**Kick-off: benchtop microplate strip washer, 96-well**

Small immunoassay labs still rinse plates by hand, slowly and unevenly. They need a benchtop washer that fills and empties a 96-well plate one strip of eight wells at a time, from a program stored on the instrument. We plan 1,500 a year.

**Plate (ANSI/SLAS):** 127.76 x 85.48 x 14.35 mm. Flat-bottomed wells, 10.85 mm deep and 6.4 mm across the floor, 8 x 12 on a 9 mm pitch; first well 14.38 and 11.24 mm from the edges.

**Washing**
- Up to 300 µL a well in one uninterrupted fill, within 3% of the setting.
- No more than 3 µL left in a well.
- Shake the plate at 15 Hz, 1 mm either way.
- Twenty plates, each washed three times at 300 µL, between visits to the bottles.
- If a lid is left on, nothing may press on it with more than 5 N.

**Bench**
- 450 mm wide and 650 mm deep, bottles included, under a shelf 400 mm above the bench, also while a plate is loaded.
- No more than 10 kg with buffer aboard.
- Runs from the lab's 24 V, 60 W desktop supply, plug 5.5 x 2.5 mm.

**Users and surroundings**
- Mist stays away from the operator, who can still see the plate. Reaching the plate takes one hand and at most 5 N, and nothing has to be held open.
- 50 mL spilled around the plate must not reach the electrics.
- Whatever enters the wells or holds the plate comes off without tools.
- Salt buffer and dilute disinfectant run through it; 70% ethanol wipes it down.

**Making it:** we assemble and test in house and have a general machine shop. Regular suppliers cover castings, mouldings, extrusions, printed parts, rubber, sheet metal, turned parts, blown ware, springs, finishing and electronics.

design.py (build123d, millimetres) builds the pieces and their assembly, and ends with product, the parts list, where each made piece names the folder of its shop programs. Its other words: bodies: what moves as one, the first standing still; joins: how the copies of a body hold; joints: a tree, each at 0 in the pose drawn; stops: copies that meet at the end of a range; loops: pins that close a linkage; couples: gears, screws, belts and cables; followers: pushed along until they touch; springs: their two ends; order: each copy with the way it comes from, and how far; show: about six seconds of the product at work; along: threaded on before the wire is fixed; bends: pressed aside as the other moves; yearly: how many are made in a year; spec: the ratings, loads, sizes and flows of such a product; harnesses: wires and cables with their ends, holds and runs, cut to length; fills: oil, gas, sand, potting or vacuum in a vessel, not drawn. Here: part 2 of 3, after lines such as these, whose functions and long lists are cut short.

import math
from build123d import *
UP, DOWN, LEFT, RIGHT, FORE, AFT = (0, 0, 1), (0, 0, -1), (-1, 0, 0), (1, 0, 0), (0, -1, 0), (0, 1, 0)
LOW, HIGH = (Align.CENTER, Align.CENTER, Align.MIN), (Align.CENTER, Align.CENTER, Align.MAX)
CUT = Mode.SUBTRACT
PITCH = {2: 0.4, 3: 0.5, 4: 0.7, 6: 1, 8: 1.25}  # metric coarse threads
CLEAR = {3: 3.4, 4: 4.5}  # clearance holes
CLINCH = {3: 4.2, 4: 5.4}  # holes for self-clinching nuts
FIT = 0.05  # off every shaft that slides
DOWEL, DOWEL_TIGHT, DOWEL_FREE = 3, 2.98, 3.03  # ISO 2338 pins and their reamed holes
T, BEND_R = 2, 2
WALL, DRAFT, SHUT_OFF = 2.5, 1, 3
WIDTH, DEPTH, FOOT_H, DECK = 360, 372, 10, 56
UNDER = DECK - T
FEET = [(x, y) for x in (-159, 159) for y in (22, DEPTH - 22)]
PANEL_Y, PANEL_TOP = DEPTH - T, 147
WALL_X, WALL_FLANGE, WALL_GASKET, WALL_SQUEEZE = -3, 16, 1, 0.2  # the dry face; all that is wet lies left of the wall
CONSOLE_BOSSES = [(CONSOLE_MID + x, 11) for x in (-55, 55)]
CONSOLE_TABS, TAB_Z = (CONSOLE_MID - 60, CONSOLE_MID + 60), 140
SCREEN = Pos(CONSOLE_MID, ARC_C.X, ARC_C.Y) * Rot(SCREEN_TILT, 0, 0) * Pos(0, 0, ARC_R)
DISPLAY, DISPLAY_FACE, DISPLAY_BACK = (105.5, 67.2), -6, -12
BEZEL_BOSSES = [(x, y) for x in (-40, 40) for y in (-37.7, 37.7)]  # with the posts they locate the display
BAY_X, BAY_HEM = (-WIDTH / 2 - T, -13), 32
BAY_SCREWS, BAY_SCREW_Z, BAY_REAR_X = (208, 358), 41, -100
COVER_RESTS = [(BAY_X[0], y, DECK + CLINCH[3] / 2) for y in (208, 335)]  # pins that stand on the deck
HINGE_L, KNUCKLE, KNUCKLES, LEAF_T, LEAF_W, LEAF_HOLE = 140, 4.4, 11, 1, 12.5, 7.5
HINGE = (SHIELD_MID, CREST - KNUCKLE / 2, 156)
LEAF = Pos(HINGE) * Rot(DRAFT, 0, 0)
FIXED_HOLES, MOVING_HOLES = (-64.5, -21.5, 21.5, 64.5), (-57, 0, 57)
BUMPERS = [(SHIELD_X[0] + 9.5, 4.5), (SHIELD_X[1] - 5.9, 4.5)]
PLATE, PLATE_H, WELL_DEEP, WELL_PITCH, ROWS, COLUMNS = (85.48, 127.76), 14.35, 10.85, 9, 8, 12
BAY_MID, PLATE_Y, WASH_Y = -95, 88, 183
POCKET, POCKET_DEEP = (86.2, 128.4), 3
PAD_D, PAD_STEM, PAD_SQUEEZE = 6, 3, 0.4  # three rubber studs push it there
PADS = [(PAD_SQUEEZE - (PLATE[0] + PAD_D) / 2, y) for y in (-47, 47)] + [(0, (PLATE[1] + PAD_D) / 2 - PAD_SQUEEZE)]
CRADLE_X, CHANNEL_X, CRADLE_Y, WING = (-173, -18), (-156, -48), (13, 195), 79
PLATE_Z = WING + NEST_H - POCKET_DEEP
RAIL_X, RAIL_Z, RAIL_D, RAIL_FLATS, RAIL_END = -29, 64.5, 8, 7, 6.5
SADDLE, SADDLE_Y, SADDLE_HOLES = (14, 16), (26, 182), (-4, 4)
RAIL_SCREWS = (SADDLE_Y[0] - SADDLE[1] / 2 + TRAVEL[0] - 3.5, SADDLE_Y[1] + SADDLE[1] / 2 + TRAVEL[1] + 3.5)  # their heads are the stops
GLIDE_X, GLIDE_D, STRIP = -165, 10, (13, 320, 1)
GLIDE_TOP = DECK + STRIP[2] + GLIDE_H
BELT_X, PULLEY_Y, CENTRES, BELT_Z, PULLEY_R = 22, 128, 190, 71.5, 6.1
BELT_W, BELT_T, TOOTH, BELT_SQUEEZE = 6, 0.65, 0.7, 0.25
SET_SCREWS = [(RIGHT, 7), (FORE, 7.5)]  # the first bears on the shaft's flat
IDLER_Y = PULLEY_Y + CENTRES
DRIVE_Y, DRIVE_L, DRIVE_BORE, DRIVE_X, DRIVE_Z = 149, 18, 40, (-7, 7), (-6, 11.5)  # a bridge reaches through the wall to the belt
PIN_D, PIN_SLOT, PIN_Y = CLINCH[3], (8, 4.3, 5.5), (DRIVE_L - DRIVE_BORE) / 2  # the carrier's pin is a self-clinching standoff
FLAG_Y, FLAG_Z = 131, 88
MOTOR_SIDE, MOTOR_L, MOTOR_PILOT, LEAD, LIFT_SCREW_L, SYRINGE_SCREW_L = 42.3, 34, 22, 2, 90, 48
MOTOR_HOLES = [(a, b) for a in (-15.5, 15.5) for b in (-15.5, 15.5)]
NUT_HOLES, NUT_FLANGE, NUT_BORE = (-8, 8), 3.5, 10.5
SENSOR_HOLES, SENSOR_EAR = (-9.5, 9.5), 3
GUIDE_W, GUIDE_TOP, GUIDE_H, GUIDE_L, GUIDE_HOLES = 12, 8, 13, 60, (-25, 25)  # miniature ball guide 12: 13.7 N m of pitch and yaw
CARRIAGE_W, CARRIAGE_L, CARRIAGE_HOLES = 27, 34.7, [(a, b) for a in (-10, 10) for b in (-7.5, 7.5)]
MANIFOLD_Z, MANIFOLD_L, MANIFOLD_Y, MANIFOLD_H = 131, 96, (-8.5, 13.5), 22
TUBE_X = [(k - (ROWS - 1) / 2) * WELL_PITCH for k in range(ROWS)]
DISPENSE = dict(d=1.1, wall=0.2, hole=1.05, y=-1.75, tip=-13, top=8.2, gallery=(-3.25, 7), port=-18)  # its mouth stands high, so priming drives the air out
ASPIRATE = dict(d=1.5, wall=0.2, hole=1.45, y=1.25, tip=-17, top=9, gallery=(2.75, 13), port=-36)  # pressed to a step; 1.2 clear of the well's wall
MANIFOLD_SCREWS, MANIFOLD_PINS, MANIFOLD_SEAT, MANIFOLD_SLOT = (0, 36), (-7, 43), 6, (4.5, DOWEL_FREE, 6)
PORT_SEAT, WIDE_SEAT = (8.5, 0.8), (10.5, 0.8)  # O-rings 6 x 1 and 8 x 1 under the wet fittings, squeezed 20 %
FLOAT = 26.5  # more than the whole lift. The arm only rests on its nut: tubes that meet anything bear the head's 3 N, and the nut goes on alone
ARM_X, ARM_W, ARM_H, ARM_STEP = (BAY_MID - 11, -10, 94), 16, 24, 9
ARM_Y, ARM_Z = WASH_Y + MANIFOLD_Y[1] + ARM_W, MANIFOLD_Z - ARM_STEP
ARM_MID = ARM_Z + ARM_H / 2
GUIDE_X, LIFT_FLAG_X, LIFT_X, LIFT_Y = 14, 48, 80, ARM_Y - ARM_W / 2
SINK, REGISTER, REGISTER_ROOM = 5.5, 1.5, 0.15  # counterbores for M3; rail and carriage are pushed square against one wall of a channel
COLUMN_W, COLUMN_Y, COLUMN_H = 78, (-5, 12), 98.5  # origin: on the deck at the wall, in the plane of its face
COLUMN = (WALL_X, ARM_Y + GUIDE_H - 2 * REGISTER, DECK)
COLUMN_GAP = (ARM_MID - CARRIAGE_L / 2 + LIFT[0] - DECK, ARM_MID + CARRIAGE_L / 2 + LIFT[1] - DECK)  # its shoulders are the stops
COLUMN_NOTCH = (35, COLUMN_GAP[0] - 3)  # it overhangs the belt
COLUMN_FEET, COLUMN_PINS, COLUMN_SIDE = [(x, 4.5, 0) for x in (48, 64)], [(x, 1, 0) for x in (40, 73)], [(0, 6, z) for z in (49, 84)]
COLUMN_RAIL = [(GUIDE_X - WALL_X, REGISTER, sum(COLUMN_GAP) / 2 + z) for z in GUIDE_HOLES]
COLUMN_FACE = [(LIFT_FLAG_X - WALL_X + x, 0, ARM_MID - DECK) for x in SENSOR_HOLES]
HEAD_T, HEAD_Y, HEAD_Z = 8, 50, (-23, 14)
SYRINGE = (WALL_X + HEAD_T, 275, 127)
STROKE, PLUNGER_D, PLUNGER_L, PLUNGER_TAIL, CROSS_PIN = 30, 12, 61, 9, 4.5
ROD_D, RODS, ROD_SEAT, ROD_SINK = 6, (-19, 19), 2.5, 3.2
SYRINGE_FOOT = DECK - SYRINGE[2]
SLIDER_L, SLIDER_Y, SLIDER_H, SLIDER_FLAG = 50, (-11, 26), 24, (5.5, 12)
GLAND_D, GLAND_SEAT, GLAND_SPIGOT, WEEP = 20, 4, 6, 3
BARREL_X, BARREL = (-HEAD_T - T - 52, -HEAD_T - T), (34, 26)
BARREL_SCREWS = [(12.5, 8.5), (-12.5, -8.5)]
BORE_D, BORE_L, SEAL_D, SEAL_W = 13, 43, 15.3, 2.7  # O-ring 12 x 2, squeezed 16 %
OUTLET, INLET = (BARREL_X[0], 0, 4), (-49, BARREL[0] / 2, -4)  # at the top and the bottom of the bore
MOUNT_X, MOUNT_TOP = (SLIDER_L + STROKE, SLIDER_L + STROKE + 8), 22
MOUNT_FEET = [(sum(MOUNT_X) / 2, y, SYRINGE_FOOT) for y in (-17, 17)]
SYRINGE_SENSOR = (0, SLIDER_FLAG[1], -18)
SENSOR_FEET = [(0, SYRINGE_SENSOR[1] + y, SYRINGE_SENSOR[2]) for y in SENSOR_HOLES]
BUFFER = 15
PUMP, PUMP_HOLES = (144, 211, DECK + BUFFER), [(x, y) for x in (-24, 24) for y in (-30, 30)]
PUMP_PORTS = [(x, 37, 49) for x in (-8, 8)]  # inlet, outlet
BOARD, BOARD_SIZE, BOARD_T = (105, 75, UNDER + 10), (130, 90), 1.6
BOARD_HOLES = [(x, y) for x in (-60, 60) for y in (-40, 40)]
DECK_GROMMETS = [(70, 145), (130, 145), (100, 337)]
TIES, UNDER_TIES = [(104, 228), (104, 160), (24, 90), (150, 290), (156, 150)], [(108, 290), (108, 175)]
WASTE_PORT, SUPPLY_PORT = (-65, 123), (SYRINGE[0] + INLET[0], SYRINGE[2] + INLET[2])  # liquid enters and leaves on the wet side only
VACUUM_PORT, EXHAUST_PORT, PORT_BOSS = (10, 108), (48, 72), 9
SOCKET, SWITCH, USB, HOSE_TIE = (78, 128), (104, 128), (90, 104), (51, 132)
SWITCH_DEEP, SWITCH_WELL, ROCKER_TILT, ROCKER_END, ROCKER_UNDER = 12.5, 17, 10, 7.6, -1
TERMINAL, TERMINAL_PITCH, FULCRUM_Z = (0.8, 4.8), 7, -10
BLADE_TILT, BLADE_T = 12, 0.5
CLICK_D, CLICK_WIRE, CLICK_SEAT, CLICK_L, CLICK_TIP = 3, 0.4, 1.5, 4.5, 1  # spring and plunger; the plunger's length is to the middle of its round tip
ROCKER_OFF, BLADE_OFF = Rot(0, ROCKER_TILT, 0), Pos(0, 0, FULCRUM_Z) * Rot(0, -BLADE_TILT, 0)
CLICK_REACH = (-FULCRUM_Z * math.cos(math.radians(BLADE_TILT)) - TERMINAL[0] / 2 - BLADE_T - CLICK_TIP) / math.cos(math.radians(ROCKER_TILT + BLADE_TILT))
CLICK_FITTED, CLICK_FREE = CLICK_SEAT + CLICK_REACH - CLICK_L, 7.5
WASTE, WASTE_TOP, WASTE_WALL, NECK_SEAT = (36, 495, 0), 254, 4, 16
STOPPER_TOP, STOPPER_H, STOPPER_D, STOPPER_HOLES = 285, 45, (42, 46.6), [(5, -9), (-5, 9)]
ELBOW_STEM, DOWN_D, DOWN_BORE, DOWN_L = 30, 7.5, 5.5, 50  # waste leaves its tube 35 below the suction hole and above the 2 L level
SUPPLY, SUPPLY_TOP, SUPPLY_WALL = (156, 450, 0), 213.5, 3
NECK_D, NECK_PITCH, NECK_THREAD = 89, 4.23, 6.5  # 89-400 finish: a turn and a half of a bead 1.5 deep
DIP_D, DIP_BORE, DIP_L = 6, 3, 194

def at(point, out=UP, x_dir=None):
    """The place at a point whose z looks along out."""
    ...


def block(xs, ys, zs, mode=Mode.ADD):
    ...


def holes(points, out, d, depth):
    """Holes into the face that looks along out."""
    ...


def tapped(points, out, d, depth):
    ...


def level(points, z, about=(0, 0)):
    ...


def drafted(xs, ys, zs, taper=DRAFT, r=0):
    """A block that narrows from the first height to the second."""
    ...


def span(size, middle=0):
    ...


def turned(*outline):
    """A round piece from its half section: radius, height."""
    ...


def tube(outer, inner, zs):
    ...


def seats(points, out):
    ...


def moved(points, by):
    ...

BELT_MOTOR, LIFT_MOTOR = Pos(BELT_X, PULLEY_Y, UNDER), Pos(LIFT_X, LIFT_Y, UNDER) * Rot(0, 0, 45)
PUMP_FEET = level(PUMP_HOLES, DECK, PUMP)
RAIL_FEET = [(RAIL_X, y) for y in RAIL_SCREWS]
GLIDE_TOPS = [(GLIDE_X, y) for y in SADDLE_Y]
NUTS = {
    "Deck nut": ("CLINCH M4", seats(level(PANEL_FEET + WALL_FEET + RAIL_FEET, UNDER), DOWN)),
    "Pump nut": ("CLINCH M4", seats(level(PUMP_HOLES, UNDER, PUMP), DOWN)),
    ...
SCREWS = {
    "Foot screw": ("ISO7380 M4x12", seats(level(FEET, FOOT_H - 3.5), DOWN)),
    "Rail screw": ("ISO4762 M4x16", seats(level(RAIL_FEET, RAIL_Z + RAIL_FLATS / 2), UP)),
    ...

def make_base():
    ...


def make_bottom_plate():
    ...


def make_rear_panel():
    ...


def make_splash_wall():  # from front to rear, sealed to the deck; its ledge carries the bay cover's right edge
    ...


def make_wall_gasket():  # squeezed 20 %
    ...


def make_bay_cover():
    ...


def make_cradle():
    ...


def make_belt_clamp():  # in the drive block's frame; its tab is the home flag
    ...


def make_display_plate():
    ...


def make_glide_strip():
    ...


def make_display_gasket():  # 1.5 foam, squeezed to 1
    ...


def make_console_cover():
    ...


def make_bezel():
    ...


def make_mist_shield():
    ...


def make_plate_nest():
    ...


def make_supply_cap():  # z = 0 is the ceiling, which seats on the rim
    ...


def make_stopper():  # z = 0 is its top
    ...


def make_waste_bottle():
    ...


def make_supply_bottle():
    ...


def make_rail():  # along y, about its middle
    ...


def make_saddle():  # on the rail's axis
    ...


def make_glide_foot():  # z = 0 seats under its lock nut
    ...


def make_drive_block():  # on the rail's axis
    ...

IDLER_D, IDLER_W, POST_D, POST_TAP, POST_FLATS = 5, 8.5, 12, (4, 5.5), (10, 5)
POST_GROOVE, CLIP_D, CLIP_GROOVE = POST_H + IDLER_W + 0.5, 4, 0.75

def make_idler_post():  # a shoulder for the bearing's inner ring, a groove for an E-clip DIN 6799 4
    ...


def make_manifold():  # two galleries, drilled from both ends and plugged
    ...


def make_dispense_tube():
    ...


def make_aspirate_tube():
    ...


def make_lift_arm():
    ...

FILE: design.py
def make_lift_column():
    x, z = COLUMN_NOTCH
    with BuildPart() as column:
        with BuildSketch(Plane.XZ.offset(-COLUMN_Y[1])) as section:
            Polygon((x, 0), (COLUMN_W, 0), (COLUMN_W, COLUMN_H), (0, COLUMN_H), (0, z), (x, z), align=None)
            fillet(section.vertices().sort_by_distance((x, z, 0))[0], 6)
        extrude(amount=COLUMN_Y[1] - COLUMN_Y[0])
        block((0, COLUMN_W), (COLUMN_Y[0], 0), COLUMN_GAP, CUT)
        block(span(GUIDE_W + REGISTER_ROOM, GUIDE_X - WALL_X), (COLUMN_Y[0], REGISTER), (0, COLUMN_H), CUT)
        tapped(COLUMN_RAIL + COLUMN_FACE, FORE, 3, 7.5)
        tapped(COLUMN_FEET, DOWN, 4, 11.5)
        holes(COLUMN_PINS, DOWN, DOWEL_TIGHT, 11)
        tapped(COLUMN_SIDE, LEFT, 3, 7)
    return column.part


def make_syringe_barrel():
    mouth = [(BARREL_X[1], 0, 0)]
    with BuildPart() as barrel:
        block(BARREL_X, span(BARREL[0]), span(BARREL[1]))
        holes(mouth, RIGHT, BORE_D, BORE_L)
        holes(mouth, RIGHT, SEAL_D, GLAND_SPIGOT + SEAL_W)
        holes([(BARREL_X[1], y, z) for y, z in BARREL_SCREWS], RIGHT, CLEAR[4], BARREL_X[1] - BARREL_X[0])
        holes([(BARREL_X[1] - WEEP, 0, -BARREL[1] / 2)], DOWN, 2.5, BARREL[1] / 2)  # what passes the seal drips out on the wet side
        for port, out, deep in ((OUTLET, LEFT, 10), (INLET, AFT, BARREL[0] / 2 - 2)):
            holes([port], out, *PORT_SEAT)
            holes([port], out, 6, 7)
            holes([port], out, 5, deep)
    return barrel.part


GLAND_BODY = GLAND_SEAT + T - 0.1
GLAND_L, GLAND_R, SPIGOT_R = GLAND_BODY + GLAND_SPIGOT, (GLAND_D - FIT) / 2, (SEAL_D - FIT) / 2
GLAND_FORM = [(GLAND_R, 0), (GLAND_R, GLAND_BODY), (SPIGOT_R, GLAND_BODY), (SPIGOT_R, GLAND_L - 0.4), (SPIGOT_R - 0.4, GLAND_L)]
GLAND_GROOVE, GLAND_WEEP = (SEAL_D - 1.2, *span(2, GLAND_BODY + WEEP)), 1.5


def make_seal_gland():  # it guides the plunger, and its spigot stands in the O-ring's own bore; z = 0 seats in the head
    with BuildPart() as gland:
        add(turned((PLUNGER_D / 2, 0), *GLAND_FORM, (PLUNGER_D / 2, GLAND_L)))
        add(tube(GLAND_D, GLAND_GROOVE[0], GLAND_GROOVE[1:]), mode=CUT)
        holes([(GLAND_R, 0, GLAND_BODY + WEEP)], RIGHT, GLAND_WEEP, GLAND_D)
    return gland.part


def rod_seats(inner, outer, out):
    """Both rods' seats in a plate's inner face, and their screws' counterbores in the outer."""
    holes([(inner, y, 0) for y in RODS], -Vector(out), ROD_D, ROD_SEAT)
    holes([(outer, y, 0) for y in RODS], out, 6.5, ROD_SINK)
    holes([(outer, y, 0) for y in RODS], out, CLEAR[3], abs(outer - inner))


def make_syringe_head():
    with BuildPart() as head:
        block((-HEAD_T, 0), span(HEAD_Y), HEAD_Z)
        holes([(-HEAD_T, 0, 0)], LEFT, GLAND_D, GLAND_SEAT)
        holes([(0, 0, 0)], RIGHT, PLUNGER_D + 1, HEAD_T)
        holes([(0, y, z) for y, z in BARREL_SCREWS], RIGHT, 4, HEAD_T)  # M4
        holes(SENSOR_FEET, RIGHT, 3, HEAD_T)  # M3
        rod_seats(0, -HEAD_T, LEFT)
    return head.part


def make_syringe_slider():  # the lead screw's tip runs inside it; the plunger floats on a cross pin
    with BuildPart() as slider:
        block((0, SLIDER_L), SLIDER_Y, span(SLIDER_H))
        holes([(0, 0, 0)], LEFT, NUT_BORE, SLIDER_L)
        holes([(0, 0, 0)], LEFT, PLUNGER_D + 0.5, PLUNGER_TAIL + 0.5)
        holes([(0, RODS[1], 0)], LEFT, ROD_D, SLIDER_L)
        tapped([(SLIDER_L, 0, z) for z in NUT_HOLES], RIGHT, 3, 7.5)
        holes([(CROSS_PIN, SLIDER_Y[0], 0)], FORE, DOWEL_TIGHT, 22.5)
        holes([(*SLIDER_FLAG, -SLIDER_H / 2)], DOWN, DOWEL_TIGHT, 9)
    return slider.part


def make_motor_mount():
    x, thick = MOUNT_X[0], MOUNT_X[1] - MOUNT_X[0]
    with BuildPart() as mount:
        block(MOUNT_X, span(HEAD_Y), (SYRINGE_FOOT, MOUNT_TOP))
        holes([(x, 0, 0)], LEFT, MOTOR_PILOT + 0.1, thick)
        holes([(x, 0, 0)], LEFT, 24, 5.6)  # room for the nut's flange
        holes([(x, y, z) for y, z in MOTOR_HOLES], LEFT, CLEAR[3], thick)
        rod_seats(*MOUNT_X, RIGHT)
        tapped(MOUNT_FEET, DOWN, 4, 11.2)
    return mount.part


PLUNGER_R = (PLUNGER_D - FIT) / 2
PLUNGER_FORM = [(PLUNGER_R - 0.4, 0), (PLUNGER_R, 1), (PLUNGER_R, PLUNGER_L - 2), (PLUNGER_R - 0.45, PLUNGER_L)]


def make_plunger():  # z = 0 is the end that lies in the slider
    with BuildPart() as plunger:
        add(turned((0, 0), *PLUNGER_FORM, (0, PLUNGER_L)))
        holes([(PLUNGER_D / 2, 0, PLUNGER_TAIL - CROSS_PIN)], RIGHT, DOWEL_FREE, PLUNGER_D)
    return plunger.part


ROD_L, ROD_R, ROD_TAP = MOUNT_X[0] + 2 * ROD_SEAT, (ROD_D - FIT) / 2, (3, 8.5)
ROD_FORM = [(ROD_R - 0.4, -ROD_L / 2), (ROD_R, 0.6 - ROD_L / 2), (ROD_R, ROD_L / 2 - 0.6), (ROD_R - 0.4, ROD_L / 2)]


def make_guide_rod():
    with BuildPart() as rod:
        add(turned((0, -ROD_L / 2), *ROD_FORM, (0, ROD_L / 2)))
        for s in (-1, 1):
            tapped([(0, 0, s * ROD_L / 2)], (0, 0, s), *ROD_TAP)
    return rod.part


NUT_STRIP = (4, 8)


def make_nut_strip():
    with BuildPart() as strip:
        Box(HINGE_L, *NUT_STRIP)
        holes([(x, NUT_STRIP[0] / 2, 0) for x in MOVING_HOLES], AFT, 3, NUT_STRIP[0])
    return strip.part


def make_dip_tube():
    return tube(DIP_D, DIP_BORE, (-DIP_L, 0))


def make_down_tube():
    return tube(DOWN_D, DOWN_BORE, (-DOWN_L, 0))


def make_main_board():
    with BuildPart() as board:
        with BuildSketch():
            RectangleRounded(*BOARD_SIZE, 3)
            with Locations(*BOARD_HOLES):
                Circle(1.6, mode=CUT)
        extrude(amount=BOARD_T)
    return board.part


# ---------------------------------------------------------------- bought parts, to their sizes

def make_screw(standard):
    d, length = map(int, standard.split("M")[1].split("x"))
    with BuildPart() as screw:
        if standard.startswith("ISO4762"):
            r, high, key = {3: (2.75, 3, 2.5), 4: (3.5, 4, 3)}[d]
            add(turned((0, -length), (d / 2, -length), (d / 2, 0), (r, 0), (r, high - 0.3), (r - 0.3, high), (0, high)))
        else:
            r, high, key = 0.95 * d, 0.55 * d, (d + 1) / 2
            add(turned((0, -length), (d / 2, -length), (d / 2, 0), (r, 0), (r, 0.15 * high), (0.8 * r, 0.65 * high), (0.45 * r, high), (0, high)))
        with BuildSketch(Plane.XY.offset(high)):
            RegularPolygon(key / 2, 6, major_radius=False)
        extrude(amount=-0.55 * high, mode=CUT)
    return screw.part


def make_clinch_nut(standard):
    d = int(standard[-1])
    r, high = {3: (3.15, 1.5), 4: (3.95, 2)}[d]
    return turned((d / 2, -0.9), (CLINCH[d] / 2, -0.9), (CLINCH[d] / 2, 0), (r, 0), (r, high), (d / 2, high))


def make_thumb_screw(length, high):
    with BuildPart() as screw:
        Cylinder(8, high, align=LOW)
        with PolarLocations(8, 16):
            Cylinder(0.6, high, align=LOW, mode=CUT)
        Cylinder(2, length, align=HIGH)
    return screw.part


def make_shoulder_screw():  # the lift's nut slides on two of these; z = 0 is the shoulder's seat
    length = NUT_FLANGE + FLOAT
    with BuildPart() as screw:
        add(turned((0, -4), (1, -4), (1, 0), (1.5, 0), (1.5, length), (2.5, length), (2.5, length + 2), (0, length + 2)))
        with BuildSketch(Plane.XY.offset(length + 2)):
            RegularPolygon(1, 6, major_radius=False)
        extrude(amount=-1.3, mode=CUT)
    return screw.part


def make_dowel(length):
    r = DOWEL / 2
    return turned((0, 0), (r - 0.3, 0), (r, 0.3), (r, length - 0.3), (r - 0.3, length), (0, length))


def make_pad():  # z = 0 stands on the pocket's floor; its cone leads the plate in
    r, stem = PAD_D / 2, PAD_STEM / 2
    return turned((0, -WALL - 2.5), (stem - 0.4, -WALL - 2.5), (stem + 0.5, -WALL), (stem, -WALL), (stem, 0), (r, 0), (r, 1.5), (r - 1, POCKET_DEEP), (0, POCKET_DEEP))


def make_hexagon(flats, bore, zs):
    with BuildPart() as nut:
        with BuildSketch(Plane.XY.offset(zs[0])):
            RegularPolygon(flats / 2, 6, major_radius=False)
            Circle(bore / 2, mode=CUT)
        extrude(amount=zs[1] - zs[0])
    return nut.part


def make_foot():
    return turned((2.25, 0), (12.5, 0), (11.5, 2 - FOOT_H), (9.5, -FOOT_H), (5, -FOOT_H), (5, -3.5), (2.25, -3.5))


def make_bumper():
    return turned((0, 0), (3.25, 0), (3.25, 2), (2.5, 2), (2.5, 7), (0, 7))


def make_motor(shaft_d):  # NEMA 17
    with BuildPart() as motor:
        Box(MOTOR_SIDE, MOTOR_SIDE, MOTOR_L, align=HIGH)
        chamfer(motor.edges().filter_by(Axis.Z), 4.5)
        Cylinder(MOTOR_PILOT / 2, 2, align=LOW)
        holes([(0, 0, 2)], UP, shaft_d + 0.1, 22)
        holes(level(MOTOR_HOLES, 0), UP, 3, 4.5)
    return motor.part


def make_motor_shaft():
    with BuildPart() as shaft:
        add(turned((0, -19.9), (2.5, -19.9), (2.5, 22), (0, 22)))
        block((2, 3), (-3, 3), (5, 22), CUT)
    return shaft.part


def make_lead_screw(length):  # Tr8 x 2
    return turned((0, -19.9), (4, -19.9), (4, length - 0.5), (3.5, length), (0, length))


def make_lead_nut():  # z = 0 is the flange's seat
    with BuildPart() as nut:
        add(turned((4, -5), (5.1, -5), (5.1, -NUT_FLANGE), (11, -NUT_FLANGE), (11, 0), (5.1, 0), (5.1, 10), (4, 10)))
        holes([p for r in NUT_HOLES for p in ((r, 0, 0), (0, r, 0))], UP, 3.5, NUT_FLANGE)
    return nut.part


def make_pulley():  # z = 0 is the belt's middle; teeth left off
    with BuildPart() as pulley:
        add(turned((2.5, -11.5), (8, -11.5), (8, -3.5), (PULLEY_R, -3.5), (PULLEY_R, 3.5), (8, 3.5), (8, 4.5), (2.5, 4.5)))
        for out, _ in SET_SCREWS:
            holes([Vector(out) * 8 - (0, 0, 8)], out, 3, 6.1)
    return pulley.part


def make_idler():
    z = IDLER_W / 2
    return turned((2.5, -z), (9, -z), (9, -3.5), (PULLEY_R, -3.5), (PULLEY_R, 3.5), (9, 3.5), (9, z), (2.5, z))


def make_belt():
    with BuildPart() as belt:
        with BuildSketch():
            SlotCenterToCenter(CENTRES, 2 * (PULLEY_R + BELT_T), rotation=90)
            Rectangle(2 * (PULLEY_R - TOOTH), CENTRES, mode=CUT)
            with GridLocations(0, CENTRES, 1, 2):
                Circle(PULLEY_R, mode=CUT)
        extrude(amount=BELT_W / 2, both=True)
    return belt.part


def make_e_clip():
    with BuildPart() as clip:
        add(tube(9, 4, (0, 0.7)))
        block((0, 5), span(3.3), (0, 1), CUT)
    return clip.part


def make_guide_rail():  # along y; the carriage always covers the middle hole
    tops = [(0, y, GUIDE_TOP) for y in (0, *GUIDE_HOLES)]
    with BuildPart() as rail:
        block(span(GUIDE_W), span(GUIDE_L), (0, GUIDE_TOP))
        for x in span(GUIDE_W):
            block(span(1.6, x), span(GUIDE_L), (4.5, 6.5), CUT)
        holes(tops, UP, 3.5, GUIDE_TOP)
        holes(tops, UP, 6, 4.5)
    return rail.part


def make_guide_carriage():
    with BuildPart() as carriage:
        block(span(CARRIAGE_W), span(CARRIAGE_L), (3, GUIDE_H))
        block(span(GUIDE_W + 0.1), span(CARRIAGE_L), (3, GUIDE_TOP + 0.1), CUT)
        for x in span(GUIDE_W):
            block(span(1.5, x), span(CARRIAGE_L), (4.55, 6.45))
        holes(level(CARRIAGE_HOLES, GUIDE_H), UP, 3, 3.5)
    return carriage.part


def make_sensor():  # slotted optical switch; its leads leave at +x
    with BuildPart() as sensor:
        Box(25, 6.5, SENSOR_EAR, align=LOW)
        Box(12, 6.5, 8, align=LOW)
        block(span(5), span(7), (2, 8), CUT)
        holes([(x, 0, SENSOR_EAR) for x in SENSOR_HOLES], UP, 3.3, SENSOR_EAR)
    return sensor.part


def make_gallery_plug():  # squeezed 11 % in its gallery
    return turned((0, -8), (2.3, -8), (2.8, -7), (2.8, 0), (3.25, 0), (3.25, 2), (0, 2))


def make_set_screw(d, length):
    with BuildPart() as screw:
        add(turned((0, -length), (0.38 * d, -length), (d / 2, 0.12 * d - length), (d / 2, 0), (0, 0)))
        with BuildSketch():
            RegularPolygon(d / 4, 6, major_radius=False)
        extrude(amount=-2, mode=CUT)
    return screw.part


def barb(bore, z):
    """The outline of a tail for a hose of that bore, from a height upward, ending in its waterway."""
    r = bore / 2
    return [(r, z), (r, z + bore), (1.2 * r, z + bore), (0.9 * r, z + 2 * bore), (0.65 * r, z + 2 * bore)]


def make_fitting(bore, d, body=4):  # a thread d below z = 0, hose tail above the body
    r = d / 2
    with BuildPart() as fitting:
        add(turned((0.325 * bore, -5.5), (r, -5.5), (r, 0), (r + 1, 0), (r + 1, body), *barb(bore, body)))
        add(make_hexagon(d + 4, d + 1, (0, min(body, 5))))
    return fitting.part


UNION = 8


def make_union(body=4):  # M6 below z = 0; its nut clamps a 5 x 3 hose on the tail
    top = body + UNION
    with BuildPart() as fitting:
        add(turned((1, -5.5), (3, -5.5), (3, 0), (4, 0), (4, body), (4.5, body), (4.5, top - 1), (3.5, top), (2.5, top), (2.5, body + 2),
                   (1.5, body + 2), (1.5, top), (1, top)))
        add(make_hexagon(10, 7, (0, 4)))
    return fitting.part


def make_gallery_screw():
    with BuildPart() as plug:
        add(turned((0, -5.5), (3, -5.5), (3, 0), (5, 0), (5, 3), (0, 3)))
        with BuildSketch(Plane.XY.offset(3)):
            RegularPolygon(1.5, 6, major_radius=False)
        extrude(amount=-2.5, mode=CUT)
    return plug.part


FILTER_L = 14


def make_filter():  # its membrane keeps spray and an overflow out of the pump; it unscrews by hand, outside
    return turned((1.625, -5.5), (4, -5.5), (4, 0), (7, 0), (7, 4), (25, 6), (25, FILTER_L - 4), (4, FILTER_L), *barb(5, FILTER_L))


def make_silencer():  # a barb in its place leads the exhaust to a hood
    return turned((0, -5.5), (4, -5.5), (4, 0), (6, 0), (6, 22), (0, 22))


def make_pump_bulkhead():  # M10 x 1 through the panel, a tail inside, M8 outside
    inner = [(r, -z) for r, z in barb(5, 7)][::-1]
    with BuildPart() as fitting:
        add(turned(*inner, (5, -7), (5, 0), (5.5, 0), (5.5, PORT_BOSS), (4, PORT_BOSS), (4, 2), (1.625, 2)))
        add(make_hexagon(14, 10.5, (0, PORT_BOSS)))
    return fitting.part


def make_bulkhead(bore):  # M10 x 1 through the panel, a tail at each end
    inner = [(r, -z) for r, z in barb(bore, 7)][::-1]
    with BuildPart() as fitting:
        add(turned(*inner, (5, -7), (5, 0), (5.5, 0), (5.5, 3), *barb(bore, 3)))
        add(make_hexagon(13, 10.5, (0, 3)))
    return fitting.part


def make_elbow():  # its stem goes down into the stopper
    with BuildPart() as elbow:
        add(turned((0, -ELBOW_STEM), (3.2, -ELBOW_STEM), (3.8, 3 - ELBOW_STEM), (3.8, 0), (5.5, 0), (5.5, 13), (0, 13)))
        add(at((0, 0, 7.5), LEFT) * turned((1.625, 0), (4.5, 0), (4.5, 7), *barb(5, 7)))
        holes([(0, 0, -ELBOW_STEM)], DOWN, 4.5, ELBOW_STEM + 10)
        holes([(-17, 0, 7.5)], LEFT, 3.25, 17)
    return elbow.part


def make_luer_bulkhead():  # female luer on a 1/4-28 stud, z = 0 on the cap
    with BuildPart() as fitting:
        add(turned(*[(r, -z) for r, z in barb(3, 9)][::-1], (3.175, -9), (3.175, 0), (4, 0), (4, 4), (3.3, 4), (3.3, 13), (2.15, 13), (1.9, 5), (0.975, 5)))
        add(make_hexagon(11, 7, (0, 4)))
    return fitting.part


def make_luer_connector():  # male luer lock with a tail, in the same frame; thread and lugs left off
    return turned((0.975, 7), (1.96, 7), (2.15, 13), (2.15, 14), (3.4, 14), (3.4, 8.5), (5, 8.5), (5, 16), (3.2, 18), *barb(3, 18))


def make_inlet_filter():
    return turned((0.975, -8), (6, -8), (6, 0), *barb(3, 0))


def make_buffer():
    return turned((0, -8), (2, -8), (2, 0), (7.5, 0), (7.5, BUFFER), (2, BUFFER), (2, BUFFER - 7), (0, BUFFER - 7))


def make_pump():
    with BuildPart() as pump:
        block(span(60), span(74), (0, T))
        block(span(36), (6, 36), (T, 42))
        block(span(36), (2, 37), (42, 56))
        with Locations(at((0, 6, 22), FORE)):
            Cylinder(17, 50, align=LOW)
        holes(level(PUMP_HOLES, T), UP, CLEAR[4], T)
        holes(PUMP_PORTS, AFT, 8, 7)
    return pump.part


def make_grommet(hole, bore):  # the inner lip tapers
    r = hole / 2
    return turned((bore / 2, -T - 2), (r, -T - 2), (r + 1.2, -T), (r, -T), (r, 0), (r + 2.5, 0), (r + 2, 2), (bore / 2, 2))


def make_tie_mount():
    with BuildPart() as mount:
        Box(13, 13, 4, align=LOW)
        block(span(13), span(4), (1, 2.8), CUT)
    return mount.part


def make_socket(d, mouth):  # a round panel socket, nut behind
    return turned((0, -14), (d / 2, -14), (d / 2, 0), (d / 2 + 1.5, 0), (d / 2 + 1.5, 2), (mouth / 2, 2), (mouth / 2, -8), (0, -8))


def make_switch():
    ledge = (ROCKER_OFF * Pos(ROCKER_END, 0, ROCKER_UNDER)).position.Z
    contact = FULCRUM_Z - TERMINAL_PITCH * math.tan(math.radians(BLADE_TILT))
    with BuildPart() as switch:
        Box(21, 15, 2, align=LOW)
        Box(19, 12.8, SWITCH_DEEP, align=HIGH)
        block(span(20.2), span(6), (-T - 2, -T))  # latches
        block(span(SWITCH_WELL), span(11), (ledge, 2), CUT)  # its ledges stop the rocker both ways
        block(span(SWITCH_WELL), span(TERMINAL[1] + 0.6), (1 - SWITCH_DEEP, ledge), CUT)
        with Locations(at((0, 0, 0), AFT)):
            Cylinder(0.65, 12, mode=CUT)
        for x in (0, TERMINAL_PITCH):
            block(span(TERMINAL[0], x), span(TERMINAL[1]), (-20, -SWITCH_DEEP))
        for x, z in ((-TERMINAL_PITCH, contact), (0, FULCRUM_Z), (TERMINAL_PITCH, contact)):  # the blade's rest, its fulcrum, the fixed contact
            block(span(TERMINAL[0], x), span(TERMINAL[1]), (-SWITCH_DEEP, z))
            with Locations(at((x, 0, z), AFT)):
                Cylinder(TERMINAL[0] / 2, TERMINAL[1])
        with Locations((0, 0, FULCRUM_Z)), GridLocations(0, TERMINAL[1] - 0.6, 1, 2):
            Box(TERMINAL[0], 0.6, 1.5, align=LOW)  # horns keep the blade on its fulcrum
    return switch.part


def make_rocker():
    with BuildPart() as rocker:
        with BuildSketch(Plane.XZ):
            Polygon((-ROCKER_END, ROCKER_UNDER), (ROCKER_END, ROCKER_UNDER), (ROCKER_END, 3.7), (0, 2.5), (-ROCKER_END, 3.7), align=None)
        extrude(amount=5.3, both=True)
        Cylinder(0.6, 11.8, rotation=(90, 0, 0))
        Cylinder(CLICK_D / 2 + 0.8, 7.5, align=HIGH)  # the stem guides spring and plunger
        holes([(0, 0, CLICK_SEAT)], UP, CLICK_D + 0.1, 10)
    return rocker.part


def make_switch_spring():
    return tube(CLICK_D, CLICK_D - 2 * CLICK_WIRE, (0, CLICK_FITTED))


def make_switch_plunger():  # z = 0 is the spring's seat
    with BuildPart() as plunger:
        Cylinder(CLICK_D / 2, CLICK_L - CLICK_TIP, align=HIGH)
        Cylinder(CLICK_TIP, CLICK_L, align=HIGH)
        with Locations((0, 0, -CLICK_L)):
            Sphere(CLICK_TIP)
    return plunger.part


def make_contact_blade():  # it tips about y
    with BuildPart() as blade:
        with BuildSketch(Plane.XY.offset(TERMINAL[0] / 2)):
            Rectangle(2 * TERMINAL_PITCH + 2, TERMINAL[1])
            with GridLocations(0, TERMINAL[1], 1, 2):
                Rectangle(TERMINAL[0] + 0.5, 1.4, mode=CUT)  # notches for the horns
        extrude(amount=BLADE_T)
    return blade.part


def make_display():  # z = 0 is the glass
    with BuildPart() as display:
        Box(*DISPLAY, DISPLAY_FACE - DISPLAY_BACK, align=HIGH)
        Box(12.4, 5.8, 13, align=HIGH)  # JST XH 4 socket
    return display.part


def make_hinge_leaf(side, screws):  # pin along x; side 1 is the fixed leaf, which holds the pin
    roll = HINGE_L / KNUCKLES
    with BuildPart() as leaf:
        block(span(HINGE_L), span(LEAF_T, side * (KNUCKLE - LEAF_T) / 2), (-LEAF_W, 0))
        Cylinder(KNUCKLE / 2, HINGE_L, rotation=(0, 90, 0))
        for k in range(side > 0, KNUCKLES, 2):
            block(span(roll + 0.2, (k + 0.5) * roll - HINGE_L / 2), span(6), span(KNUCKLE + 1.4), CUT)
        Cylinder(1.2 if side > 0 else 1.23, HINGE_L, rotation=(0, 90, 0), mode=Mode.ADD if side > 0 else CUT)
        holes([(x, 3, -LEAF_HOLE) for x in screws], AFT, CLEAR[3], 6)
    return leaf.part


def make_microplate():
    with BuildPart() as plate:
        add(drafted(span(PLATE[0]), span(PLATE[1]), (0, 2.41), 0, 2))
        with BuildSketch() as top:
            Rectangle(PLATE[0] - 3.5, PLATE[1] - 3.5)
            chamfer(top.vertices().group_by(Axis.X)[0].sort_by(Axis.Y)[0], 5)  # marks A1
        extrude(amount=PLATE_H)
        extrude(offset(top.sketch, -1.2, mode=Mode.PRIVATE), amount=PLATE_H - 1.2, mode=CUT)
        with Locations((0, 0, PLATE_H)), GridLocations(WELL_PITCH, WELL_PITCH, ROWS, COLUMNS):
            Cylinder(4.1, 12, align=HIGH)
            Cone(3.2, 3.45, WELL_DEEP, align=HIGH, mode=CUT)
    return plate.part


def fitted(name):
    standard, places = (SCREWS | NUTS)[name]
    piece = make_screw(standard) if name in SCREWS else make_clinch_nut(standard)
    return [place * piece for place in places]


def several(piece, places):
    return [place * piece for place in places]


# ---------------------------------------------------------------- places

HEAD = Vector(BAY_MID, WASH_Y, MANIFOLD_Z)
AXIS = Vector(SYRINGE)
CAP_TOP = Vector(SUPPLY) + (0, 0, SUPPLY_TOP + WALL)
ELBOWS = level(STOPPER_HOLES, STOPPER_TOP, WASTE)
PORTS = [HEAD + (row["port"], MANIFOLD_Y[1], row["gallery"][1]) for row in (DISPENSE, ASPIRATE)]
VALVES = [at(AXIS + OUTLET, LEFT), at(AXIS + INLET, AFT)]
GALLERY_ENDS = [[at(HEAD + (s * MANIFOLD_L / 2, *row["gallery"]), (s, 0, 0)) for s in (-1, 1)] for row in (DISPENSE, ASPIRATE)]
PUMP_SEATS = seats(moved(PUMP_PORTS, PUMP), AFT)
TIE_SEATS = [*[at(p, UP, RIGHT) for p in level(TIES, DECK)], *[at(p, DOWN, RIGHT) for p in level(UNDER_TIES, UNDER)],
             at(Vector(COLUMN) + (50, COLUMN_Y[1], 46), AFT, UP), at((HOSE_TIE[0], PANEL_Y, HOSE_TIE[1]), AFT, RIGHT) * Rot(0, 0, -150)]
SYRINGE_MOTOR = at(AXIS + (MOUNT_X[1], 0, 0), LEFT, UP)
SENSORS = [at((WALL_X, FLAG_Y, FLAG_Z), RIGHT, UP), at((LIFT_FLAG_X, COLUMN[1], ARM_MID), FORE, RIGHT), at(AXIS + SYRINGE_SENSOR, RIGHT, FORE)]


def rear(spot, depth=0):
    return at((spot[0], PANEL_Y - depth, spot[1]), AFT, RIGHT)


CLICK, BLADE = rear(SWITCH) * ROCKER_OFF * Pos(0, 0, CLICK_L - CLICK_REACH), rear(SWITCH) * BLADE_OFF

if __name__ == "__main__":
    assembly = Compound(children=[
        Pos(0, 0, 0) * make_base(),  # Base-1
        Pos(0, 0, 0) * make_bottom_plate(),  # Bottom plate-1
        Pos(0, 0, 0) * make_rear_panel(),  # Rear panel-1
        Pos(0, 0, 0) * make_splash_wall(),  # Splash wall-1
        Pos(0, 0, 0) * make_wall_gasket(),  # Wall gasket-1
        Pos(0, 0, 0) * make_bay_cover(),  # Bay cover-1
        *several(tube(CLINCH[3], 3, (0, 10)), seats(COVER_RESTS, RIGHT)),  # Cover rest
        Pos(0, 0, 0) * make_console_cover(),  # Console cover-1
        Pos(0, 0, 0) * make_mist_shield(),  # Mist shield-1
        *several(make_foot(), seats(level(FEET, FOOT_H), UP)),  # Foot
        *several(make_thumb_screw(8, 6), seats([(BAY_X[0], y, BAY_SCREW_Z) for y in BAY_SCREWS], LEFT) + [rear((BAY_REAR_X, TAB_Z), -T)]),  # Cover thumb screw
        Pos(HINGE) * make_hinge_leaf(1, FIXED_HOLES),  # Fixed leaf-1
        LEAF * make_hinge_leaf(-1, MOVING_HOLES),  # Moving leaf-1

        LEAF * Pos(0, -KNUCKLE / 2 - WALL - NUT_STRIP[0] / 2, -LEAF_HOLE) * make_nut_strip(),  # Nut strip-1
        *several(make_bumper(), seats(level(BUMPERS, DECK), UP)),  # Bumper
        SCREEN * make_bezel(),  # Bezel-1
        SCREEN * Pos(0, 0, DISPLAY_FACE - 0.5) * make_display_gasket(),  # Display gasket-1
        SCREEN * Pos(0, 0, DISPLAY_FACE) * make_display(),  # Touchscreen-1
        SCREEN * Pos(0, 0, DISPLAY_BACK - T) * make_display_plate(),  # Display plate-1
        *several(tube(4, 3, (-4, 0)), [SCREEN * p for p in seats(level(BEZEL_BOSSES, DISPLAY_BACK), DOWN)]),  # Bezel insert
        *several(tube(5, 4, (-6, 0)), seats(level(CONSOLE_BOSSES, DECK), DOWN)),  # Console insert
        Pos(RAIL_X, sum(RAIL_SCREWS) / 2, RAIL_Z) * make_rail(),  # Rail-1
        *several(tube(8, 4.3, (0, RAIL_Z - RAIL_FLATS / 2 - DECK)), seats(level(RAIL_FEET, DECK), UP)),  # Rail spacer
        Pos(GLIDE_X, sum(RAIL_SCREWS) / 2, DECK) * make_glide_strip(),  # Glide strip-1
        Pos(0, 0, 0) * make_cradle(),  # Cradle-1
        *several(make_saddle(), [Pos(RAIL_X, y, RAIL_Z) for y in SADDLE_Y]),  # Saddle
        *several(make_glide_foot(), seats(level(GLIDE_TOPS, GLIDE_TOP), DOWN)),  # Glide foot
        *several(turned((0, 0), (2, 0), (2, 15.5), (1.55, 16), (0, 16)), seats(level(GLIDE_TOPS, WING), DOWN)),  # Glide stud
        *several(make_hexagon(7, 4, (0, 3.2)), seats(level(GLIDE_TOPS, GLIDE_TOP), UP)),  # Glide lock nut
        at((RAIL_X, DRIVE_Y + PIN_Y, WING), DOWN) * tube(PIN_D, 3, (0, 8)),  # Carrier pin-1
        Pos(BAY_MID, PLATE_Y, WING) * make_plate_nest(),  # Plate nest-1
        *several(make_pad(), seats(level(PADS, PLATE_Z, (BAY_MID, PLATE_Y)), UP)),  # Plate pad
        Pos(BAY_MID, PLATE_Y, PLATE_Z) * make_microplate(),  # Microplate-1
        Pos(RAIL_X, DRIVE_Y, RAIL_Z) * make_drive_block(),  # Drive block-1
        Pos(RAIL_X, DRIVE_Y, RAIL_Z) * make_belt_clamp(),  # Belt clamp-1
        BELT_MOTOR * make_motor(5),  # Belt motor-1
        BELT_MOTOR * make_motor_shaft(),  # Belt motor shaft-1
        Pos(BELT_X, PULLEY_Y, BELT_Z) * make_pulley(),  # Pulley-1
        *several(make_set_screw(3, 5), [at(Vector(out) * r + (BELT_X, PULLEY_Y, BELT_Z - 8), out) for out, r in SET_SCREWS]),  # Pulley set screw
        Pos(BELT_X, PULLEY_Y + CENTRES / 2, BELT_Z) * make_belt(),  # Belt-1
        Pos(BELT_X, IDLER_Y, DECK) * make_idler_post(),  # Idler post-1
        Pos(BELT_X, IDLER_Y, BELT_Z) * make_idler(),  # Idler-1
        Pos(BELT_X, IDLER_Y, DECK + POST_GROOVE) * make_e_clip(),  # Idler clip-1
        Pos(COLUMN) * make_lift_column(),  # Lift column-1
        *several(make_dowel(12), seats(moved(COLUMN_PINS, Vector(COLUMN) - (0, 0, T)), UP)),  # Column dowel
        at((GUIDE_X, COLUMN[1] + REGISTER, DECK + sum(COLUMN_GAP) / 2), FORE, RIGHT) * make_guide_rail(),  # Guide rail-1
        at((GUIDE_X, COLUMN[1] + REGISTER, ARM_MID), FORE, RIGHT) * make_guide_carriage(),  # Guide carriage-1
        LIFT_MOTOR * make_motor(8),  # Lift motor-1
        LIFT_MOTOR * make_lead_screw(LIFT_SCREW_L),  # Lift lead screw-1
        *several(make_lead_nut(), [Pos(LIFT_X, LIFT_Y, ARM_Z), at(AXIS + (SLIDER_L, 0, 0), LEFT, UP)]),  # Lead nut
        Pos(0, ARM_Y, ARM_Z) * make_lift_arm(),  # Lift arm-1
        *several(make_shoulder_screw(), seats([(LIFT_X + x, LIFT_Y, ARM_Z) for x in NUT_HOLES], DOWN)),  # Lift nut screw
        *several(make_dowel(12), seats([HEAD + (x, MANIFOLD_Y[1] - 5, MANIFOLD_SEAT) for x in MANIFOLD_PINS], AFT)),  # Manifold dowel
        *several(make_sensor(), SENSORS),  # Home sensor
        Pos(HEAD) * make_manifold(),  # Manifold-1
        *several(make_dispense_tube(), [Pos(HEAD + (x, DISPENSE["y"], 0)) for x in TUBE_X]),  # Dispense tube
        *several(make_aspirate_tube(), [Pos(HEAD + (x, ASPIRATE["y"], 0)) for x in TUBE_X]),  # Aspirate tube
        *several(make_gallery_screw(), GALLERY_ENDS[0]),  # Gallery screw
        *several(make_gallery_plug(), GALLERY_ENDS[1]),  # Gallery plug
        at(PORTS[0], AFT) * make_union(),  # Dispense fitting-1
        at(PORTS[1], AFT) * make_fitting(5, 8),  # Aspirate fitting-1
        at(PORTS[1], AFT) * Pos(0, 0, -WIDE_SEAT[1] / 2) * Torus(4.5, 0.5),  # Aspirate O-ring-1
        *several(make_thumb_screw(25, 9.5), seats([HEAD + (x, MANIFOLD_Y[1] + ARM_W, MANIFOLD_SEAT) for x in MANIFOLD_SCREWS], AFT)),  # Manifold thumb screw
        Pos(AXIS) * make_syringe_barrel(),  # Syringe barrel-1
        Pos(AXIS) * make_syringe_head(),  # Syringe head-1
        at(AXIS + (GLAND_SEAT - HEAD_T, 0, 0), LEFT, UP) * make_seal_gland(),  # Seal gland-1
        at(AXIS + (BARREL_X[1] - GLAND_SPIGOT - SEAL_W / 2, 0, 0), RIGHT) * Torus(PLUNGER_D / 2 + 1, 1),  # Plunger O-ring-1
        at(AXIS + (PLUNGER_TAIL, 0, 0), LEFT, AFT) * make_plunger(),  # Plunger-1
        at(AXIS + (CROSS_PIN, -10, 0), AFT) * make_dowel(20),  # Plunger pin-1
        at(AXIS + (*SLIDER_FLAG, 8 - SLIDER_H / 2), DOWN) * make_dowel(20),  # Syringe flag-1
        Pos(AXIS) * make_syringe_slider(),  # Syringe slider-1
        *several(make_guide_rod(), seats([AXIS + (MOUNT_X[0] / 2, y, 0) for y in RODS], RIGHT)),  # Guide rod
        Pos(AXIS) * make_motor_mount(),  # Motor mount-1
        SYRINGE_MOTOR * make_motor(8),  # Syringe motor-1
        SYRINGE_MOTOR * make_lead_screw(SYRINGE_SCREW_L),  # Syringe lead screw-1
        VALVES[0] * make_union(12),  # Outlet check valve-1
        VALVES[1] * make_fitting(3, 6, 12),  # Inlet check valve-1
        *several(Pos(0, 0, -PORT_SEAT[1] / 2) * Torus(3.5, 0.5), [at(PORTS[0], AFT), *GALLERY_ENDS[0], *VALVES]),  # Port O-ring
        Pos(PUMP) * make_pump(),  # Vacuum pump-1
        *several(make_buffer(), seats(PUMP_FEET, UP)),  # Pump buffer
        *several(make_fitting(5, 8), PUMP_SEATS),  # Pump fitting
        rear(VACUUM_PORT, -PORT_BOSS) * make_filter(),  # Pump filter-1
        rear(EXHAUST_PORT, -PORT_BOSS) * make_silencer(),  # Pump silencer-1
        Pos(BOARD) * make_main_board(),  # Main board-1
        *several(tube(CLINCH[3], 3, (0, 10)), seats(level(BOARD_HOLES, UNDER, BOARD), UP)),  # Board standoff
        *several(make_grommet(20, 15), seats(level(DECK_GROMMETS, DECK), UP)),  # Deck grommet
        *several(make_tie_mount(), TIE_SEATS),  # Tie mount
        rear(WASTE_PORT) * make_bulkhead(5),  # Waste bulkhead-1
        *several(make_pump_bulkhead(), [rear(VACUUM_PORT), rear(EXHAUST_PORT)]),  # Pump bulkhead
        rear(SUPPLY_PORT) * make_bulkhead(3),  # Supply bulkhead-1
        *several(make_hexagon(13, 10, (-3, 0)), [rear(p, T) for p in (WASTE_PORT, SUPPLY_PORT, VACUUM_PORT, EXHAUST_PORT)]),  # Bulkhead nut
        rear(SOCKET) * make_socket(12, 6.3),  # DC socket-1
        rear(SOCKET, T) * make_hexagon(14, 12, (-4, 0)),  # DC socket nut-1
        rear(USB) * make_socket(20, 11),  # USB socket-1
        rear(USB, T) * make_hexagon(23, 20, (-4, 0)),  # USB socket nut-1
        rear(SWITCH) * make_switch(),  # Power switch-1
        rear(SWITCH) * ROCKER_OFF * make_rocker(),  # Power rocker-1
        CLICK * make_switch_spring(),  # Switch spring-1
        CLICK * make_switch_plunger(),  # Switch plunger-1
        BLADE * make_contact_blade(),  # Contact blade-1
        Pos(WASTE) * make_waste_bottle(),  # Waste bottle-1
        Pos(WASTE) * Pos(0, 0, STOPPER_TOP) * make_stopper(),  # Stopper-1
        *several(make_elbow(), seats(ELBOWS, UP)),  # Elbow
        Pos(ELBOWS[1]) * Pos(0, 0, -ELBOW_STEM) * make_down_tube(),  # Down tube-1
        Pos(SUPPLY) * make_supply_bottle(),  # Supply bottle-1
        Pos(SUPPLY) * Pos(0, 0, SUPPLY_TOP) * make_supply_cap(),  # Supply cap-1
        Pos(CAP_TOP) * make_luer_bulkhead(),  # Luer bulkhead-1
        Pos(CAP_TOP) * make_hexagon(11, 6.35, (-WALL - 3, -WALL)),  # Luer nut-1
        Pos(CAP_TOP) * make_luer_connector(),  # Luer connector-1
        Pos(CAP_TOP - (0, 0, 9)) * make_dip_tube(),  # Dip tube-1
        Pos(CAP_TOP - (0, 0, 9 + DIP_L)) * make_inlet_filter(),  # Inlet filter-1
        *fitted("Deck nut"),  # Deck nut
        *fitted("Pump nut"),  # Pump nut
        *fitted("Foot nut"),  # Foot nut
        *fitted("Side nut"),  # Side nut
        *fitted("Wall nut"),  # Wall nut
        *fitted("Panel nut"),  # Panel nut
        *fitted("Hinge nut"),  # Hinge nut
        *fitted("Foot screw"),  # Foot screw
        *fitted("Rail screw"),  # Rail screw
        *fitted("Panel screw"),  # Panel screw
        *fitted("Wall screw"),  # Wall screw
        *fitted("Wall side screw"),  # Wall side screw
        *fitted("Belt motor screw"),  # Belt motor screw
        *fitted("Lift motor screw"),  # Lift motor screw
        *fitted("Idler screw"),  # Idler screw
        *fitted("Clamp screw"),  # Clamp screw
        *fitted("Cradle screw"),  # Cradle screw
        *fitted("Column screw"),  # Column screw
        *fitted("Guide screw"),  # Guide screw
        *fitted("Lift sensor screw"),  # Lift sensor screw
        *fitted("Carrier sensor screw"),  # Carrier sensor screw
        *fitted("Syringe sensor screw"),  # Syringe sensor screw
        *fitted("Arm screw"),  # Arm screw
        *fitted("Lift flag screw"),  # Lift flag screw
        *fitted("Syringe nut screw"),  # Syringe nut screw
        *fitted("Syringe motor screw"),  # Syringe motor screw
        *fitted("Rod screw"),  # Rod screw
        *fitted("Barrel screw"),  # Barrel screw
        *fitted("Syringe screw"),  # Syringe screw
        *fitted("Pump screw"),  # Pump screw
        *fitted("Board screw"),  # Board screw
        *fitted("Display screw"),  # Display screw
        *fitted("Console screw"),  # Console screw
        *fitted("Console rear screw"),  # Console rear screw
        *fitted("Hinge screw"),  # Hinge screw
        *fitted("Shield screw"),  # Shield screw
    ])


# ---------------------------------------------------------------- product

def made(material, finish, **more):
    return {"material": material, "finish": finish, **more}


def unit(name, material, finish, grams, *threads, **more):
    return {"bought": name, "material": material, "finish": finish, "grams": grams, "threads": list(threads), **more}


def thread(male, d, zs, pitch=None, spot=(0, 0)):
    return {"male": male, "d": d, "pitch": pitch or PITCH[d], "from": [*spot, zs[0]], "to": [*spot, zs[1]]}


def copies(*names):
    """The copies of these pieces; a name that ends in a number is one copy."""
    counts = COUNTS | {name: len(places) for name, (_, places) in (SCREWS | NUTS).items()}
    return [copy for name in names for copy in ([name] if name[-1].isdigit() else [f"{name}-{k + 1}" for k in range(counts.get(name, 1))])]


def put(way, travel, *names, **more):
    return {"put": [name for name in names if name[0] == "@"] or copies(*names), "from": list(way), "travel": travel, **more}


def led(path, *names):
    return {"put": [name for name in names if name[0] == "@"] or copies(*names), "path": [list(move) for move in path]}


def group(name, first, *steps):
    return {"group": name, "steps": [{"put": copies(*first)}, *steps]}


def joint(name, kind, moves, point, axis, travel=None, on="frame", **more):
    return {"name": name, "type": kind, "on": on, "moves": moves, "at": list(point), "axis": list(axis), **({"range": list(travel)} if travel else {}), **more}


def joined(how, name, to):
    return [[copy, to, how] for copy in copies(name)]


COUNTS = {**dict.fromkeys(("Bumper", "Console insert", "Rail spacer", "Saddle", "Glide foot", "Glide stud", "Glide lock nut", "Gallery plug", "Gallery screw",
                           "Manifold thumb screw", "Elbow", "Pulley set screw", "Cover rest", "Column dowel", "Manifold dowel", "Lift nut screw", "Guide rod",
                           "Pump fitting", "Pump bulkhead"), 2),
          "Foot": 4, "Cover thumb screw": 3, "Bezel insert": 4, "Dispense tube": ROWS, "Aspirate tube": ROWS, "Pump buffer": 4, "Board standoff": 4,
          "Deck grommet": 3, "Tie mount": len(TIE_SEATS), "Bulkhead nut": 4, "Plate pad": len(PADS), "Port O-ring": 5}
SHEET, ALLOY, ACETAL, STEEL = "aluminium 5052-H32", "aluminium 6061-T6", "acetal (POM)", "stainless steel 316"
BLACK, WHITE, NATURAL = "#1b1a1b paint", "#e2e2e2 paint", "#f1efec plastic"
MOTOR_THREADS = [thread(False, 3, (0, -4.5), spot=spot) for spot in MOTOR_HOLES]
STEPPER = "stepper motor NEMA 17 x 34, 0.26 N m, 1.3 A, 2.4 ohm"
ACTUATOR = "lead screw stepper motor NEMA 17 x 34, Tr8 x 2, {} long, 120 N, 1.3 A, 2.4 ohm"
LIFTER, DOSER = ACTUATOR.format(LIFT_SCREW_L), ACTUATOR.format(SYRINGE_SCREW_L)
GUIDE, PIANO = "profile rail and carriage miniature 12, standard, 60 long, 2.84 kN", "piano hinge 25 x 1, 140 long, stainless"
ROCKER = f"rocker switch 21 x 15, 1-pole, 6 A, 3 N, with compression spring {CLICK_WIRE} x {CLICK_D}, free length {CLICK_FREE}, 2.1 N/mm"
STUD, WIDE_STUD = thread(True, 6, (0, -5.5)), thread(True, 8, (0, -5.5))

MADE = {
    "Base": made(SHEET, BLACK), "Bottom plate": made(SHEET, BLACK), "Rear panel": made(SHEET, WHITE), "Splash wall": made(SHEET, WHITE),
    "Bay cover": made(SHEET, WHITE), "Cradle": made(SHEET, BLACK), "Belt clamp": made(SHEET, "aluminium"), "Display plate": made(SHEET, "aluminium"),
    "Glide strip": made(STEEL, "stainless steel"), "Display gasket": made("foam", "black foam"),
    "Console cover": made("PC-ABS V0", "#e2e2e2 plastic"), "Bezel": made("ABS", "#161616 plastic"), "Mist shield": made("PC", "#55524a smoked clear"),
    "Plate nest": made("ABS", "#161616 plastic"), "Stopper": made("rubber EPDM", "black rubber"),
    "Supply cap": made("PP", "#1b1a1b plastic", threads=[thread(False, NECK_D, (0, -NECK_THREAD), NECK_PITCH)]),
    "Supply bottle": made("HDPE", NATURAL, threads=[thread(True, NECK_D, (SUPPLY_TOP - NECK_THREAD, SUPPLY_TOP), NECK_PITCH)]),
    "Waste bottle": made("PP", NATURAL), "Dip tube": made("silicone", NATURAL, tube=DIP_D),
    "Manifold": made("PP", NATURAL), "Dispense tube": made(STEEL, "stainless steel"), "Aspirate tube": made(STEEL, "stainless steel"),
    "Lift arm": made(ALLOY, "aluminium"), "Lift column": made(ALLOY, "aluminium"), "Motor mount": made(ALLOY, "aluminium"),
    "Nut strip": made(ALLOY, "black anodised aluminium"), "Idler post": made("stainless steel 303", "stainless steel"),
    "Rail": made(STEEL, "stainless steel"), "Guide rod": made(STEEL, "stainless steel"), "Plunger": made(STEEL, "stainless steel"),
    "Saddle": made(ACETAL, "black plastic"), "Drive block": made(ACETAL, "black plastic"), "Glide foot": made(ACETAL, NATURAL),
    "Syringe slider": made(ACETAL, NATURAL), "Seal gland": made(ACETAL, NATURAL), "Syringe barrel": made("PVDF", NATURAL),
    "Main board": made("FR4", "green plastic"), "Syringe head": made(ALLOY, "aluminium"), "Wall gasket": made("rubber EPDM", "black rubber"),
    "Down tube": made("PP", NATURAL),
}
BOUGHT = {
    "Foot": unit("rubber foot 25 x 10 with steel washer, for M4", "rubber", "black rubber", 5),
    "Cover thumb screw": unit("thumb screw M4x8, knurled head 16", "stainless steel", "black plastic", 3, thread(True, 4, (0, -8))),
    "Manifold thumb screw": unit("thumb screw M4x25, high knurled head 16", "stainless steel", "black plastic", 6, thread(True, 4, (0, -25))),
    "Fixed leaf": unit(PIANO, "stainless steel", "stainless steel", 22), "Moving leaf": unit(PIANO, "stainless steel", "stainless steel", 16),
    "Bumper": unit("push-in stem bumper 6.5 x 2", "rubber", "black rubber", 0.2),
    "Plate pad": unit("snap-in conical bumper 6 x 3, silicone, 40 Shore A", "silicone", "black rubber", 0.1),
    "Lift nut screw": unit("shoulder screw 3 x 30, M2, thread lock", "stainless steel", "stainless steel", 2, thread(True, 2, (0, -4))),
    "Touchscreen": unit("touchscreen module 4.3 in, serial, 5 V 1.2 W", "glass", "#6f74b8 plastic", 90),
    "Rail spacer": unit("spacer sleeve 8 x 4.3 x 5", "stainless steel", "stainless steel", 1.4),
    "Microplate": unit("microplate, 96 wells, flat bottom", "PS", "clear", 45, prop=True),
    "Belt motor": unit(STEPPER, "steel", "black paint", 210, *MOTOR_THREADS), "Belt motor shaft": unit(STEPPER, "steel", "steel", 7),
    "Lift motor": unit(LIFTER, "steel", "black paint", 214, *MOTOR_THREADS), "Syringe motor": unit(DOSER, "steel", "black paint", 214, *MOTOR_THREADS),
    "Lift lead screw": unit(LIFTER, "stainless steel", "stainless steel", 40, thread(True, 8, (3, LIFT_SCREW_L), LEAD)),
    "Syringe lead screw": unit(DOSER, "stainless steel", "stainless steel", 25, thread(True, 8, (3, SYRINGE_SCREW_L), LEAD)),
